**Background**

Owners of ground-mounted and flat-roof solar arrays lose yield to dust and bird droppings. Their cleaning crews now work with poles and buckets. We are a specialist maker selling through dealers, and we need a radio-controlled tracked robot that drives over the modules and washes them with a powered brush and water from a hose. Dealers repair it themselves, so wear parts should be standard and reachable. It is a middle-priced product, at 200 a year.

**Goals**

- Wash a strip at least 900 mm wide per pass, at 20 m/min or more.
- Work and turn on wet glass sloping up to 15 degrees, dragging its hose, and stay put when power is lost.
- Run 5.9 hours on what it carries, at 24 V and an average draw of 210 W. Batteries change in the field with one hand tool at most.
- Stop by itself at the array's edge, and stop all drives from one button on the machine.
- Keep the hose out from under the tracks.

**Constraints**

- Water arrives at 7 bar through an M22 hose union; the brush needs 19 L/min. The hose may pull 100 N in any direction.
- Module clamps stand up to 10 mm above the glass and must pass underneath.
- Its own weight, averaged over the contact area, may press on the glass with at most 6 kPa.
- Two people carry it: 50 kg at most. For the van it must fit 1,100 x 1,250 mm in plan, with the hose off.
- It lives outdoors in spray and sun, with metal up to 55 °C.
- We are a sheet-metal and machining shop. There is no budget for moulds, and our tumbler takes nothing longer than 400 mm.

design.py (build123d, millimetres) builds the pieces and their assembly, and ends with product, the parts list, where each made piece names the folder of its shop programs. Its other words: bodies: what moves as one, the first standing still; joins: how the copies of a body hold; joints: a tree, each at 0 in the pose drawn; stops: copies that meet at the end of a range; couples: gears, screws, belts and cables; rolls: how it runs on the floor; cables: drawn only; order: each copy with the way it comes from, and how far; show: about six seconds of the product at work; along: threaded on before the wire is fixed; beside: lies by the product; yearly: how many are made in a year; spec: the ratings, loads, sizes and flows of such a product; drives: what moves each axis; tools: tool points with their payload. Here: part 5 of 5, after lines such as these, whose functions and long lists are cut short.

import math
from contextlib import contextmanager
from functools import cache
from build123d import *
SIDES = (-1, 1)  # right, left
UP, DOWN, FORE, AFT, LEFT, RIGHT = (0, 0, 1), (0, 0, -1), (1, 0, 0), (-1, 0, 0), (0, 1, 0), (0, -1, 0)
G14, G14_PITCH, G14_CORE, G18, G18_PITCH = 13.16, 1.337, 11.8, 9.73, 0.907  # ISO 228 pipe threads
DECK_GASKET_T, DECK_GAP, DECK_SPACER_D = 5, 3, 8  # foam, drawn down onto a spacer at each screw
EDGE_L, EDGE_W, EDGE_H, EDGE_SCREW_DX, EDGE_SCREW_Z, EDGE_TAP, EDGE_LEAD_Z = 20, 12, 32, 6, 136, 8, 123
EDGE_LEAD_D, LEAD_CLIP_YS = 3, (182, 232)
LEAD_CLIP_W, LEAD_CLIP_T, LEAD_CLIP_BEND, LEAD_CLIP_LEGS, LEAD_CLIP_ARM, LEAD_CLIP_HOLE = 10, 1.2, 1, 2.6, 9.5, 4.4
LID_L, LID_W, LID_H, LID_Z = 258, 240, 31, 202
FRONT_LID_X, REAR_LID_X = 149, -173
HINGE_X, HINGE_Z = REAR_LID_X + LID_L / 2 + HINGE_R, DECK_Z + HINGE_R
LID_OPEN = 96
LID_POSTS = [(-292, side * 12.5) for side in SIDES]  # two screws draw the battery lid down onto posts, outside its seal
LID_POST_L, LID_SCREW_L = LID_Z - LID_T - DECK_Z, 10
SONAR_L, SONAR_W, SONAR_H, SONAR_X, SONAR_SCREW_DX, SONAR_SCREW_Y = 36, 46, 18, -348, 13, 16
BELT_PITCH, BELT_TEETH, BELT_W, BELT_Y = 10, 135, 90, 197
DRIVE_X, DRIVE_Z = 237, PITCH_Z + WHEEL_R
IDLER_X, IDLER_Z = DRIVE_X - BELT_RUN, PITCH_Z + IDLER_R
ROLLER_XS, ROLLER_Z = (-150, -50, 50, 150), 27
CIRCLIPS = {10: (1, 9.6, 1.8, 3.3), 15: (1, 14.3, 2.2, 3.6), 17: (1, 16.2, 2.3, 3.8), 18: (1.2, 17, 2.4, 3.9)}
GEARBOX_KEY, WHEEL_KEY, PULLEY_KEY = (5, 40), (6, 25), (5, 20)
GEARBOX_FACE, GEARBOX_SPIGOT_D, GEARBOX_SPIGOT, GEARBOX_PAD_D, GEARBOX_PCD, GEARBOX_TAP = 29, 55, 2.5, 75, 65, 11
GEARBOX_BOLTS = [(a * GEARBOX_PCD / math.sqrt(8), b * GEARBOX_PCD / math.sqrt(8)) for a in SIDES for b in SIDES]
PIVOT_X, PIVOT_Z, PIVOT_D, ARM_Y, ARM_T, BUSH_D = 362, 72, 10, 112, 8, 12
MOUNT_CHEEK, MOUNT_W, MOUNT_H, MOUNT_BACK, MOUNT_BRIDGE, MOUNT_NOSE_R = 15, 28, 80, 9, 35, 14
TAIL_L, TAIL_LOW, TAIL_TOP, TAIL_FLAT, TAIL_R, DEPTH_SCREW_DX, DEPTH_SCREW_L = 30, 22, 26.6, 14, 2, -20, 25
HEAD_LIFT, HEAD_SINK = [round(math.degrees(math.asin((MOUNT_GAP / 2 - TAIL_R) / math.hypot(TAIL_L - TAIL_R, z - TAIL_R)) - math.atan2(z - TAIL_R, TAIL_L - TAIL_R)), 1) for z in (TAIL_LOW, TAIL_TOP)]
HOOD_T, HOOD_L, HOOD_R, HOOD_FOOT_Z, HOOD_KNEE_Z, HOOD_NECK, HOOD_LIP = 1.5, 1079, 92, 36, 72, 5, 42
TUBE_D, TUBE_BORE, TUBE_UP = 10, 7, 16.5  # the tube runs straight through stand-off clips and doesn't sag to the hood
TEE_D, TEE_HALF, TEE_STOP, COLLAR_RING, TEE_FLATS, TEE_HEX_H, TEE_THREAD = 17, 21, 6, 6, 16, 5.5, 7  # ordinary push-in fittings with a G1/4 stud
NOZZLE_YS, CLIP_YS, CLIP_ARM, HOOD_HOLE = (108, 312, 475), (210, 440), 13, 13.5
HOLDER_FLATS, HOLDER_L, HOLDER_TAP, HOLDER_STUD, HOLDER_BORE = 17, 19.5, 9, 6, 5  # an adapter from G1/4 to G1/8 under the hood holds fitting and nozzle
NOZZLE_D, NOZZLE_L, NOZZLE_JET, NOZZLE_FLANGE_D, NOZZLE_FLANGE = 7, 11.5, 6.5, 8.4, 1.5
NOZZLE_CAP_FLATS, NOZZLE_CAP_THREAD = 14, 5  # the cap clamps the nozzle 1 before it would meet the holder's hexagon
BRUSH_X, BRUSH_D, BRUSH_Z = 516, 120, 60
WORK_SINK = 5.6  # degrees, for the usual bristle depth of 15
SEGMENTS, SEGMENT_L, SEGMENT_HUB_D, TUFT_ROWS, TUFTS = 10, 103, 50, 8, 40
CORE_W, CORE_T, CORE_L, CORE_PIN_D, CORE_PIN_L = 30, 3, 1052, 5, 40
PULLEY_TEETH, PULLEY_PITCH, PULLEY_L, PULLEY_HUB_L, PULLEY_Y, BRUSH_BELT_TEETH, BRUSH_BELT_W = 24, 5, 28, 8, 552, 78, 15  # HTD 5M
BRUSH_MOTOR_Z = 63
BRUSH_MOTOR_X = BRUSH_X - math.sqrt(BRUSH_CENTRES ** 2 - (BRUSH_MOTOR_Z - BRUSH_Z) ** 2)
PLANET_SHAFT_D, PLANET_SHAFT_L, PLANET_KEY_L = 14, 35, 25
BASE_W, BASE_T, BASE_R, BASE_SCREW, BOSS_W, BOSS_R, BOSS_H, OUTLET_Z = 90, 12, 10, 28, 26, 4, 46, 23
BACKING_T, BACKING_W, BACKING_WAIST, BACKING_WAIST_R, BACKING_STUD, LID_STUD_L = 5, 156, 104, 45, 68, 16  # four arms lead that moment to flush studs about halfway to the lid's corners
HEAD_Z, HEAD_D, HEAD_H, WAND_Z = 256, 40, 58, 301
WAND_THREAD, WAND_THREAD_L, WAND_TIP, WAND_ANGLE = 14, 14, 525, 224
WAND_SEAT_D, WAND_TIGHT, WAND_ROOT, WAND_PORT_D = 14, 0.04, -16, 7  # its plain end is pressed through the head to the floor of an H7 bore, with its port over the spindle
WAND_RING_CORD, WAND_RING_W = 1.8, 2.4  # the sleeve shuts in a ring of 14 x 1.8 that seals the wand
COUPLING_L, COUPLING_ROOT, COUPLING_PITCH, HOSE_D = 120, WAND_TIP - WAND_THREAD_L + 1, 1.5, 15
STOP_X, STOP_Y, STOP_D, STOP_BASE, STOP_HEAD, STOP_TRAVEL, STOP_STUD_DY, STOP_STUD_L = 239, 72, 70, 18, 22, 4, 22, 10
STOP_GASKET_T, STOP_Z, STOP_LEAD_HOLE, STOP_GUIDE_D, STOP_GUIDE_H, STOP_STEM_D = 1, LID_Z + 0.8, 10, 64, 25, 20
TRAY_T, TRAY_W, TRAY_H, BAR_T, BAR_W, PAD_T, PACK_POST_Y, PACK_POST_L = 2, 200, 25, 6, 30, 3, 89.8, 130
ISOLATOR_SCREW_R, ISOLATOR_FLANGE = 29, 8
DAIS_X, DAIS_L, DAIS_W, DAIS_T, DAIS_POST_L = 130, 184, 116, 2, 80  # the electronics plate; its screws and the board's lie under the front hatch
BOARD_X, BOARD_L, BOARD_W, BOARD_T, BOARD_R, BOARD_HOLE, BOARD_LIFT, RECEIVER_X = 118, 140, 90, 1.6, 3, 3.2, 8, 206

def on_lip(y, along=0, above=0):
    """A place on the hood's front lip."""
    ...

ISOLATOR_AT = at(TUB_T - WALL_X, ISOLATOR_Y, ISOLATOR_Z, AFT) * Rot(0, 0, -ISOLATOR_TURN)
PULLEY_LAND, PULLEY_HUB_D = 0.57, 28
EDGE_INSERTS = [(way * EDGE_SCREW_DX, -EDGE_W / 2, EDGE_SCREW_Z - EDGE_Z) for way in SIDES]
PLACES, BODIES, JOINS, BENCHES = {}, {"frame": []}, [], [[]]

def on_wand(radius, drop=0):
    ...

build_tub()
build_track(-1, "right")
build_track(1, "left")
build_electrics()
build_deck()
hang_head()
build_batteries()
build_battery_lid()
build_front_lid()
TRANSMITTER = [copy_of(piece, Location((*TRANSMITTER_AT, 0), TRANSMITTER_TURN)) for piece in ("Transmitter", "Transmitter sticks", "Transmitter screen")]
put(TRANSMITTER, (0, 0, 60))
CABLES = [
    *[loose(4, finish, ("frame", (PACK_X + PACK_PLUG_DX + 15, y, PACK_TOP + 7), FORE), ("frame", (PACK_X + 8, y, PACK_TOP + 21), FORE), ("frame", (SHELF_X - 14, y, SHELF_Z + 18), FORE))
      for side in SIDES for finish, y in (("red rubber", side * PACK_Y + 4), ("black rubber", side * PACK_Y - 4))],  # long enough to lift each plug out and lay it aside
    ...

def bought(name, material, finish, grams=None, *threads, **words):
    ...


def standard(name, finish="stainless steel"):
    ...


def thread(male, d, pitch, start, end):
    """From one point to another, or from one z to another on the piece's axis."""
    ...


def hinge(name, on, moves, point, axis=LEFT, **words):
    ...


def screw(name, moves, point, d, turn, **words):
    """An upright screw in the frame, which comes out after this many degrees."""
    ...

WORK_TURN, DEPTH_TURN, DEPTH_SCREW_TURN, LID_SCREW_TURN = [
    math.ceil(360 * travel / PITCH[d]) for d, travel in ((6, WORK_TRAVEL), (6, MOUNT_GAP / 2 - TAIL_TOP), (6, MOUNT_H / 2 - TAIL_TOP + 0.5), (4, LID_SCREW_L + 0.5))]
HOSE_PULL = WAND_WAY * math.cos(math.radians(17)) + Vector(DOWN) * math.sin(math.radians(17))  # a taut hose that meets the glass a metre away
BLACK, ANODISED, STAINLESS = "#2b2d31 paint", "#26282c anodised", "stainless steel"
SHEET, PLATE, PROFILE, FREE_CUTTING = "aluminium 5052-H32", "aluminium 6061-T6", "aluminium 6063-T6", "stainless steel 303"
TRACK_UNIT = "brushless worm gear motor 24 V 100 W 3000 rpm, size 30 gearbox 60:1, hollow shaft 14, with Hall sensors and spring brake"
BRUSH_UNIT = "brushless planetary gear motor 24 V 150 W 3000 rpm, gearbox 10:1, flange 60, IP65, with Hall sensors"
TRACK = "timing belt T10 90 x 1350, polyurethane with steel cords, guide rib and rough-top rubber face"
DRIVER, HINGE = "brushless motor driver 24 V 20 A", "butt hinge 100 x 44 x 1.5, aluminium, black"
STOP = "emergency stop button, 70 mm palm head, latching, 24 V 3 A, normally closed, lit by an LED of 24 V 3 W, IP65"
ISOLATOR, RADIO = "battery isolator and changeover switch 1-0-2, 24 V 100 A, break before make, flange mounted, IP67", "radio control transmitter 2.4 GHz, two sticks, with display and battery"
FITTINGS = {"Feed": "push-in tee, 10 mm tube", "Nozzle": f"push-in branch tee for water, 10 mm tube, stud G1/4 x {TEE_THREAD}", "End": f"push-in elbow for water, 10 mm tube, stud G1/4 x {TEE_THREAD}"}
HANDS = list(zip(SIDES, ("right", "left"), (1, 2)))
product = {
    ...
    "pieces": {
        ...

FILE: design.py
        **{f"Circlip {d}": bought(f"shaft circlip DIN 471 {d} x {t}, stainless", "stainless spring steel 301", STAINLESS, flexible=True) for d, (t, *_) in CIRCLIPS.items()},
        **{f"Key {w}x{length}": bought(f"parallel key DIN6885 A {w} x {w} x {length}, stainless", "stainless steel 316", STAINLESS) for w, length in (GEARBOX_KEY, WHEEL_KEY, PULLEY_KEY)},
        "Bore circlip": bought("bore circlip DIN 472 35 x 1.5, stainless", "stainless spring steel 301", STAINLESS, flexible=True),
        **{f"Flange screw M6x{length}": bought(f"flanged button head screw ISO 7380-2 M6 x {length}, stainless", "stainless steel 304", STAINLESS, grams, thread(True, 6, 1, 0, -length)) for length, grams in ((16, 5), (25, 6.6))},
        "Lid stud": standard(f"STUD M4x{LID_STUD_L}", BLACK),  # pressed in before the lid is coated
        "Cover stud": standard("STUD M4x12", BLACK),  # pressed in before the cover is coated
        "Board standoff": standard(f"STANDOFF M3x{BOARD_LIFT}"),
        "Set screw": standard("ISO4026 M4x8"),
        "Washer": standard("ISO7089 M5"),
        "O-ring": bought("ORING 10x2", "rubber EPDM", "black rubber"),
        "Wand O-ring": bought(f"ORING {WAND_SEAT_D}x{WAND_RING_CORD}", "rubber EPDM", "black rubber"),
        "Foot O-ring": bought("ORING 6x1.5", "rubber EPDM", "black rubber"),
        "Thumb O-ring": bought("ORING 5x1.5", "rubber EPDM", "black rubber"),
        "Motor gasket": bought("flange gasket for a size 30 worm gearbox, aramid fibre 0.8", "aramid fibre", "#3d6b4f plastic", 2),
        "Deck spacer": bought(f"aluminium round spacer M5 x {DECK_GAP}, plain, outside {DECK_SPACER_D}", PLATE, "aluminium", 0.2),
        "Rivet nut": bought("blind rivet nut M4, flat head, closed end, sheet 0.5-2, stainless", "stainless steel 304", STAINLESS, 2, thread(False, 4, 0.7, -3.5, -11)),
        "Slot nut": bought("T-slot nut for 20 mm profile, slot 6, M5, stainless", "stainless steel 304", STAINLESS, 2, thread(False, 5, 0.8, 1, -3.6)),
        "Thumb screw": bought("knurled thumb screw DIN 464 M5 x 20, stainless", "stainless steel 303", STAINLESS, 17, thread(True, 5, 0.8, 0, -20)),
        "Plate post": bought(f"hexagon standoff M4 x {DAIS_POST_L}, female-female, aluminium", PLATE, "aluminium", 9, thread(False, 4, 0.7, 0, 12), thread(False, 4, 0.7, DAIS_POST_L, DAIS_POST_L - 12)),
        "Lid post": bought(f"hexagon standoff M4 x {LID_POST_L}, female-female, stainless", FREE_CUTTING, STAINLESS, 8, thread(False, 4, 0.7, 0, 12), thread(False, 4, 0.7, LID_POST_L, LID_POST_L - 12)),
        "Battery post": bought(f"hexagon standoff M5 x {PACK_POST_L}, female-female, aluminium", PLATE, "aluminium", 16, thread(False, 5, 0.8, 0, 20), thread(False, 5, 0.8, PACK_POST_L, PACK_POST_L - 20)),
        "Spring pin": bought(f"slotted spring pin ISO 8752 {CORE_PIN_D} x {CORE_PIN_L}, stainless", "stainless spring steel 301", STAINLESS, 3.6),
        "R-clip": bought("R-clip 2 mm, for 8 to 10 mm pin, DIN11024, stainless A2", "stainless spring steel 301", STAINLESS, 2, flexible=True),
        "Lanyard tab": bought("lanyard tab for M5, stainless, supplied on its wire lanyard", "stainless steel 304", STAINLESS, 2),
        "Pivot bush": bought("flanged polymer bush 10 x 12 x 9", "acetal (POM)", "black plastic", 0.7),
        "Shaft seal": bought("rotary shaft seal 15 x 26 x 7, type A, nbr", "rubber NBR", "black rubber", 4),
        "Grommet": bought("rubber grommet for a hole of 16, bore 12", "rubber EPDM", "black rubber", 1),
        "Clip": bought("nylon cable clip 10 mm, M4, black", "PA6", "black plastic", 1.5),
        "Lead clip": bought(f"nylon P-clip {EDGE_LEAD_D} mm, {LEAD_CLIP_W} wide, M4, black", "PA6", "black plastic", 0.5, flexible=True),
        "Tube clip": bought("nylon stand-off clip for 10 mm tube, M4, black", "PA6", "black plastic", 2.5),
        "Deck leaf": bought(HINGE, PROFILE, ANODISED, 16),
        "Lid leaf": bought(HINGE, PROFILE, ANODISED, 11),
        "Track belt": bought(TRACK, "TPU", "#c9c7b8 plastic", 560, flexible=True),
        "Track tread": bought(TRACK, "rubber NR", "black rubber", 400, flexible=True),
        "Worm gearbox": bought(TRACK_UNIT, "aluminium A380", "aluminium", 1100, *[thread(False, 6, 1, (x, side * GEARBOX_FACE, z), (x, side * (GEARBOX_FACE - GEARBOX_TAP), z)) for side in SIDES for x, z in GEARBOX_BOLTS]),
        "Hollow shaft": bought(TRACK_UNIT, "steel C45", "bright steel", 160),
        "Track motor": bought(TRACK_UNIT, "aluminium A380", "black paint", 950),
        "Track brake": bought(TRACK_UNIT, "mild steel S235", "zinc steel", 300),
        "Planet flange": bought(BRUSH_UNIT, "aluminium A380", BLACK, 100),
        "Planet gearbox": bought(BRUSH_UNIT, "steel C45", "nickel", 520),
        "Brush motor": bought(BRUSH_UNIT, "aluminium A380", BLACK, 1130),
        "Motor screw": bought(BRUSH_UNIT, "stainless steel 304", STAINLESS),
        "Planet shaft": bought(BRUSH_UNIT, "steel C45", "bright steel", 50),
        "Brush pulley": bought(f"timing pulley HTD 5M, 24 teeth, 15 mm belt, bore {PLANET_SHAFT_D} with keyway", PLATE, "aluminium", 60,
                               thread(False, 4, 0.7, *[(-d / 2, 0, PULLEY_HUB_L / 2) for d in (PULLEY_HUB_D, PLANET_SHAFT_D)])),
        "Brush belt": bought("timing belt HTD 390-5M-15", "rubber CR", "black rubber", 24, flexible=True),
        "Brush segment": bought("roller brush segment 120 x 103, nylon bristles in a glass-filled polypropylene hub, for square tube 30", "PP", "#18181a plastic", 190),
        "Strip brush": bought("strip brush 50 high, cut to 100, stiff nylon bristles in a polypropylene back", "PP", "#18181a plastic", 20),
        **{f"{kind} fitting": bought(name, "PBT-GF30", "black plastic", 24, *([thread(True, G14, G14_PITCH, 0, -TEE_THREAD)] if kind != "Feed" else [])) for kind, name in FITTINGS.items()},
        **{f"{kind} collars": bought(name, "acetal (POM)", "#1f3fb4 plastic", 1) for kind, name in FITTINGS.items()},
        **{f"{length} spray tube": bought("polyurethane tube 10 x 7, cut to length", "TPU", "clear", flexible=True) for length in ("Short", "Long", "End")},
        "Nozzle": bought("deflector nozzle tip with flange, 140 degrees, 3.2 L/min at 3 bar", "acetal (POM)", "black plastic", 0.5),
        "Nozzle cap": bought("cap nut G1/8 for a flanged nozzle tip", "acetal (POM)", "black plastic", 1.5, thread(False, G18, G18_PITCH, -NOZZLE_CAP_THREAD, NOZZLE_FLANGE)),
        "Nozzle holder": bought(f"adapter G1/4 female to G1/8 male, hexagon {HOLDER_FLATS}, {HOLDER_L} long, nickel-plated brass", "brass", "nickel", 19,
                                thread(False, G14, G14_PITCH, 0, HOLDER_TAP), thread(True, G18, G18_PITCH, HOLDER_L - HOLDER_STUD, HOLDER_L)),
        "Outlet fitting": bought("push-in fitting G1/4, 10 mm tube, straight, 10 bar", "brass", "brass", 26, thread(True, G14, G14_PITCH, 0, -7)),
        "Hose coupling": bought("hose coupling M22, brass, with M14x1.5 socket and crimped hose tail", "brass", "brass", 210, thread(False, WAND_THREAD, COUPLING_PITCH, 0, WAND_THREAD_L - 1)),
        "Edge sensor": bought("ultrasonic proximity sensor, block 20 x 12 x 32 with two M3 inserts, beam 6 degrees a side, range 20 to 150, 24 V 20 mA, NPN normally open, IP67", "PBT-GF30", "black plastic", 12,
                              *[thread(False, 3, 0.5, (x, y, z), (x, y + EDGE_TAP, z)) for x, y, z in EDGE_INSERTS]),
        "Sonar": bought("ultrasonic distance sensor 5 V 15 mA, IP67", "ABS", "black plastic", 25, *[thread(False, 3, 0.5, (-SONAR_SCREW_DX, side * SONAR_SCREW_Y, 0), (-SONAR_SCREW_DX, side * SONAR_SCREW_Y, -8)) for side in SIDES]),
        "Vent": bought("pressure vent plug M12x1.5 with membrane, IP67", "PA6", "black plastic", 3, thread(True, 12, 1.5, 0, -10)),
        "Aerial": bought("stub aerial 2.4 GHz with bulkhead socket", "TPU", "black plastic", 8, thread(True, 6, 0.75, 0, -11)),
        "Gland": bought("cable gland M12x1.5, long thread, for 3 to 6 mm", "PA6", "black plastic", 4, thread(True, 12, 1.5, 0, -10)),
        "Head socket": bought("circular panel socket, 3 poles of 24 V 20 A and 5 for signals, keyed, IP67", "zinc", "nickel", 20, thread(True, 20, 1, 0, -10), thread(True, 18, 1, 2.5, 10)),
        "Head plug": bought("circular cable plug, 3 poles of 24 V 20 A and 5 for signals, keyed, IP67", "zinc", "nickel", 35, thread(False, 18, 1, 2.5, 10)),
        "Stop button base": bought(STOP, "ABS", "black plastic", 70, *[thread(True, 4, 0.7, (0, way * STOP_STUD_DY, 0), (0, way * STOP_STUD_DY, -STOP_STUD_L)) for way in SIDES]),
        "Stop button gasket": bought("flat gasket 68 x 1, supplied with the stop button", "rubber EPDM", "black rubber", 4),
        "Stop button": bought(STOP, "PC", "#d81e1e plastic", 25),
        "Battery pack": bought("lithium-ion battery pack 24 V 26 Ah with protection board, thermistor and carrying bar", "ABS", "#2456a8 plastic", 3200),
        "Battery plug": bought("XT60 plug, angled, 60 A", "PA6", "yellow plastic", 8),
        "Main fuse": bought("fuse box with two separate 40 A bolt-down fuses and minus bar, 32 V", "PA6", "black plastic", 90),
        "Logic fuse": bought("blade fuse holder with a feed-through stud of 50 A, fuse 3 A, 32 V", "PA6", "black plastic", 20),
        "Isolator": bought(ISOLATOR, "PA6", "black plastic", 110, *[thread(False, 4, 0.7, (way * ISOLATOR_SCREW_R, 0, 0), (way * ISOLATOR_SCREW_R, 0, -ISOLATOR_FLANGE)) for way in SIDES]),
        "Isolator key": bought(ISOLATOR, "PA6", "red plastic", 5),
        "Contactor": bought("DC contactor 50 A, coil 24 V 3 W", "PA6", "black plastic", 120),
        "Fuse block": bought("blade fuse block 32 V with minus bus, fuses 15, 15 and 20 A", "PA6", "black plastic", 80),
        "Motor driver": bought(DRIVER, PROFILE, ANODISED, 200),
        "Driver terminals": bought(DRIVER, "PA6", "green plastic", 20),
        "Receiver": bought("radio control receiver 2.4 GHz, 5 V 50 mA, serial output", "ABS", "black plastic", 15),
        "Transmitter": bought(RADIO, "ABS", "#c4c4c8 plastic", 520),
        "Transmitter sticks": bought(RADIO, "ABS", "black plastic", 60),
        "Transmitter screen": bought(RADIO, "glass", "#2f6b45 plastic", 20)},
    "bodies": BODIES,
    "joins": JOINS,
    "joints": [
        *[hinge(f"{hand} track", "frame", f"{hand} drive", (DRIVE_X, side * BELT_Y, DRIVE_Z)) for side, hand, _ in HANDS],
        *[hinge(f"{hand} idler", "frame", f"{hand} idler", (IDLER_X, side * BELT_Y, IDLER_Z)) for side, hand, _ in HANDS],
        *[hinge(f"{hand} roller {k}", "frame", f"{hand} roller {k}", (x, side * BELT_Y, ROLLER_Z)) for side, hand, _ in HANDS for k, x in enumerate(ROLLER_XS, 1)],
        hinge("head float", "frame", "head", (PIVOT_X, 0, PIVOT_Z), RIGHT, range=[-HEAD_SINK, HEAD_LIFT], holds_by="load",
              after={f"{hand} bristle depth": DEPTH_TURN for _, hand, _ in HANDS}),
        *[screw(f"{hand} bristle depth", f"{hand} depth screw", (PIVOT_X + DEPTH_SCREW_DX, side * ARM_Y, PIVOT_Z + MOUNT_H / 2), 6, DEPTH_SCREW_TURN, holds_by=[f"Nut M6-{n}", f"Head mount-{n}"]) for side, hand, n in HANDS],
        hinge("brush", "head", "brush", (BRUSH_X, 0, BRUSH_Z), RIGHT),
        hinge("brush motor", "head", "brush drive", (BRUSH_MOTOR_X, PULLEY_Y, BRUSH_MOTOR_Z), RIGHT),
        hinge("hose swivel", "frame", "swivel", (FRONT_LID_X, 0, HEAD_Z), UP),
        hinge("battery lid", "frame", "lid", (HINGE_X, 0, HINGE_Z), range=[0, LID_OPEN], holds_by="hand", after={f"{hand} lid lock": LID_SCREW_TURN for _, hand, _ in HANDS}),
        *[screw(f"{hand} lid lock", f"{hand} lid screw", (*LID_POSTS[n - 1], LID_Z), 4, LID_SCREW_TURN) for _, hand, n in HANDS],
        hinge("isolator", "frame", "key", ISOLATOR_AT.position, AFT, range=[0, 120], holds_by=["Isolator key-1", "Isolator-1"]),  # pack 1, off at 60, pack 2
        {**hinge("emergency stop", "frame", "button", (STOP_X, STOP_Y, STOP_Z + STOP_BASE), DOWN, range=[0, STOP_TRAVEL], holds_by=["Stop button-1", "Stop button base-1"]), "type": "slide"}],
    "stops": [{"joint": "head float", "at": angle, "between": ["Head arm-1", "Head mount-1"]} for angle in (-HEAD_SINK, HEAD_LIFT)],
    "couples": [
        *[{"follows": f"{hand} idler", "drive": f"{hand} track", "between": [f"Idler-{n}", f"Drive wheel-{n}"], "belt": f"Track belt-{n}"} for _, hand, n in HANDS],
        *[{"follows": f"{hand} roller {k}", "drive": f"{hand} track", "between": [f"Roller-{len(ROLLER_XS) * (n - 1) + k}", f"Drive wheel-{n}"], "belt": f"Track belt-{n}"} for _, hand, n in HANDS for k in range(1, len(ROLLER_XS) + 1)],
        {"follows": "brush", "drive": "brush motor", "between": ["Brush pulley-1", "Brush pulley-2"], "belt": "Brush belt-1"}],
    "drives": [
        *[{"joint": f"{hand} track", "by": [f"Worm gearbox-{n}", f"Hollow shaft-{n}"], "rated": 10, "peak": 18, "speed": 300, "brake": True} for _, hand, n in HANDS],
        {"joint": "brush motor", "by": ["Planet flange-1", "Planet shaft-1"], "rated": 4.3, "peak": 9, "speed": 1800}],
    "tools": [{"on": f"Brush segment-{SEGMENTS // 2}", "at": [BRUSH_X, 0, BRUSH_Z - BRUSH_D / 2], "payload_kg": 0}],
    "rolls": {"along": list(FORE), "wheels": [[f"{hand} track", f"Drive wheel-{n}"] for _, hand, n in HANDS]},
    "beside": TRANSMITTER,
    "cables": CABLES,
    "order": BENCHES[0],
    "show": [
        {"move": {"brush motor": 360, "head float": -WORK_SINK, **{f"{hand} bristle depth": WORK_TURN for _, hand, _ in HANDS}}, "seconds": 1},
        {"move": {"roll": 650, "brush motor": 3240, "hose swivel": -44}, "seconds": 2.8, "steady": True},
        {"move": {"roll": 0, "brush motor": 5760, "hose swivel": 0}, "seconds": 2.6, "steady": True}],
    "spec": {
        "grams": 37900, "volts": 24, "watts": 210, "run_hours": 5.9,
        "loads": [*[{"on": "Hose coupling-1", "newtons": 100, "way": list(way)} for way in (HOSE_PULL, DOWN)], *[{"on": f"Handle-{n}", "newtons": 210, "way": list(UP)} for *_, n in HANDS]],
        "flows": [  # 7 bar at the coupling leaves 3 at the six nozzles: 19 L/min
            {"of": "water", "bar": 7, "bore": 6, "in": list(on_wand(COUPLING_ROOT + COUPLING_L - 2)), "out": [FRONT_LID_X + BOSS_W / 2 + 22, 0, LID_Z + OUTLET_Z]},
            {"of": "water", "bar": 7, "bore": 1.5, "in": list(on_lip(0, 2 - TEE_HALF, TUBE_UP).position), "out": list(on_lip(NOZZLE_YS[-1], 0, 0.5 - HOOD_T - HOLDER_L - NOZZLE_JET).position)}]}}
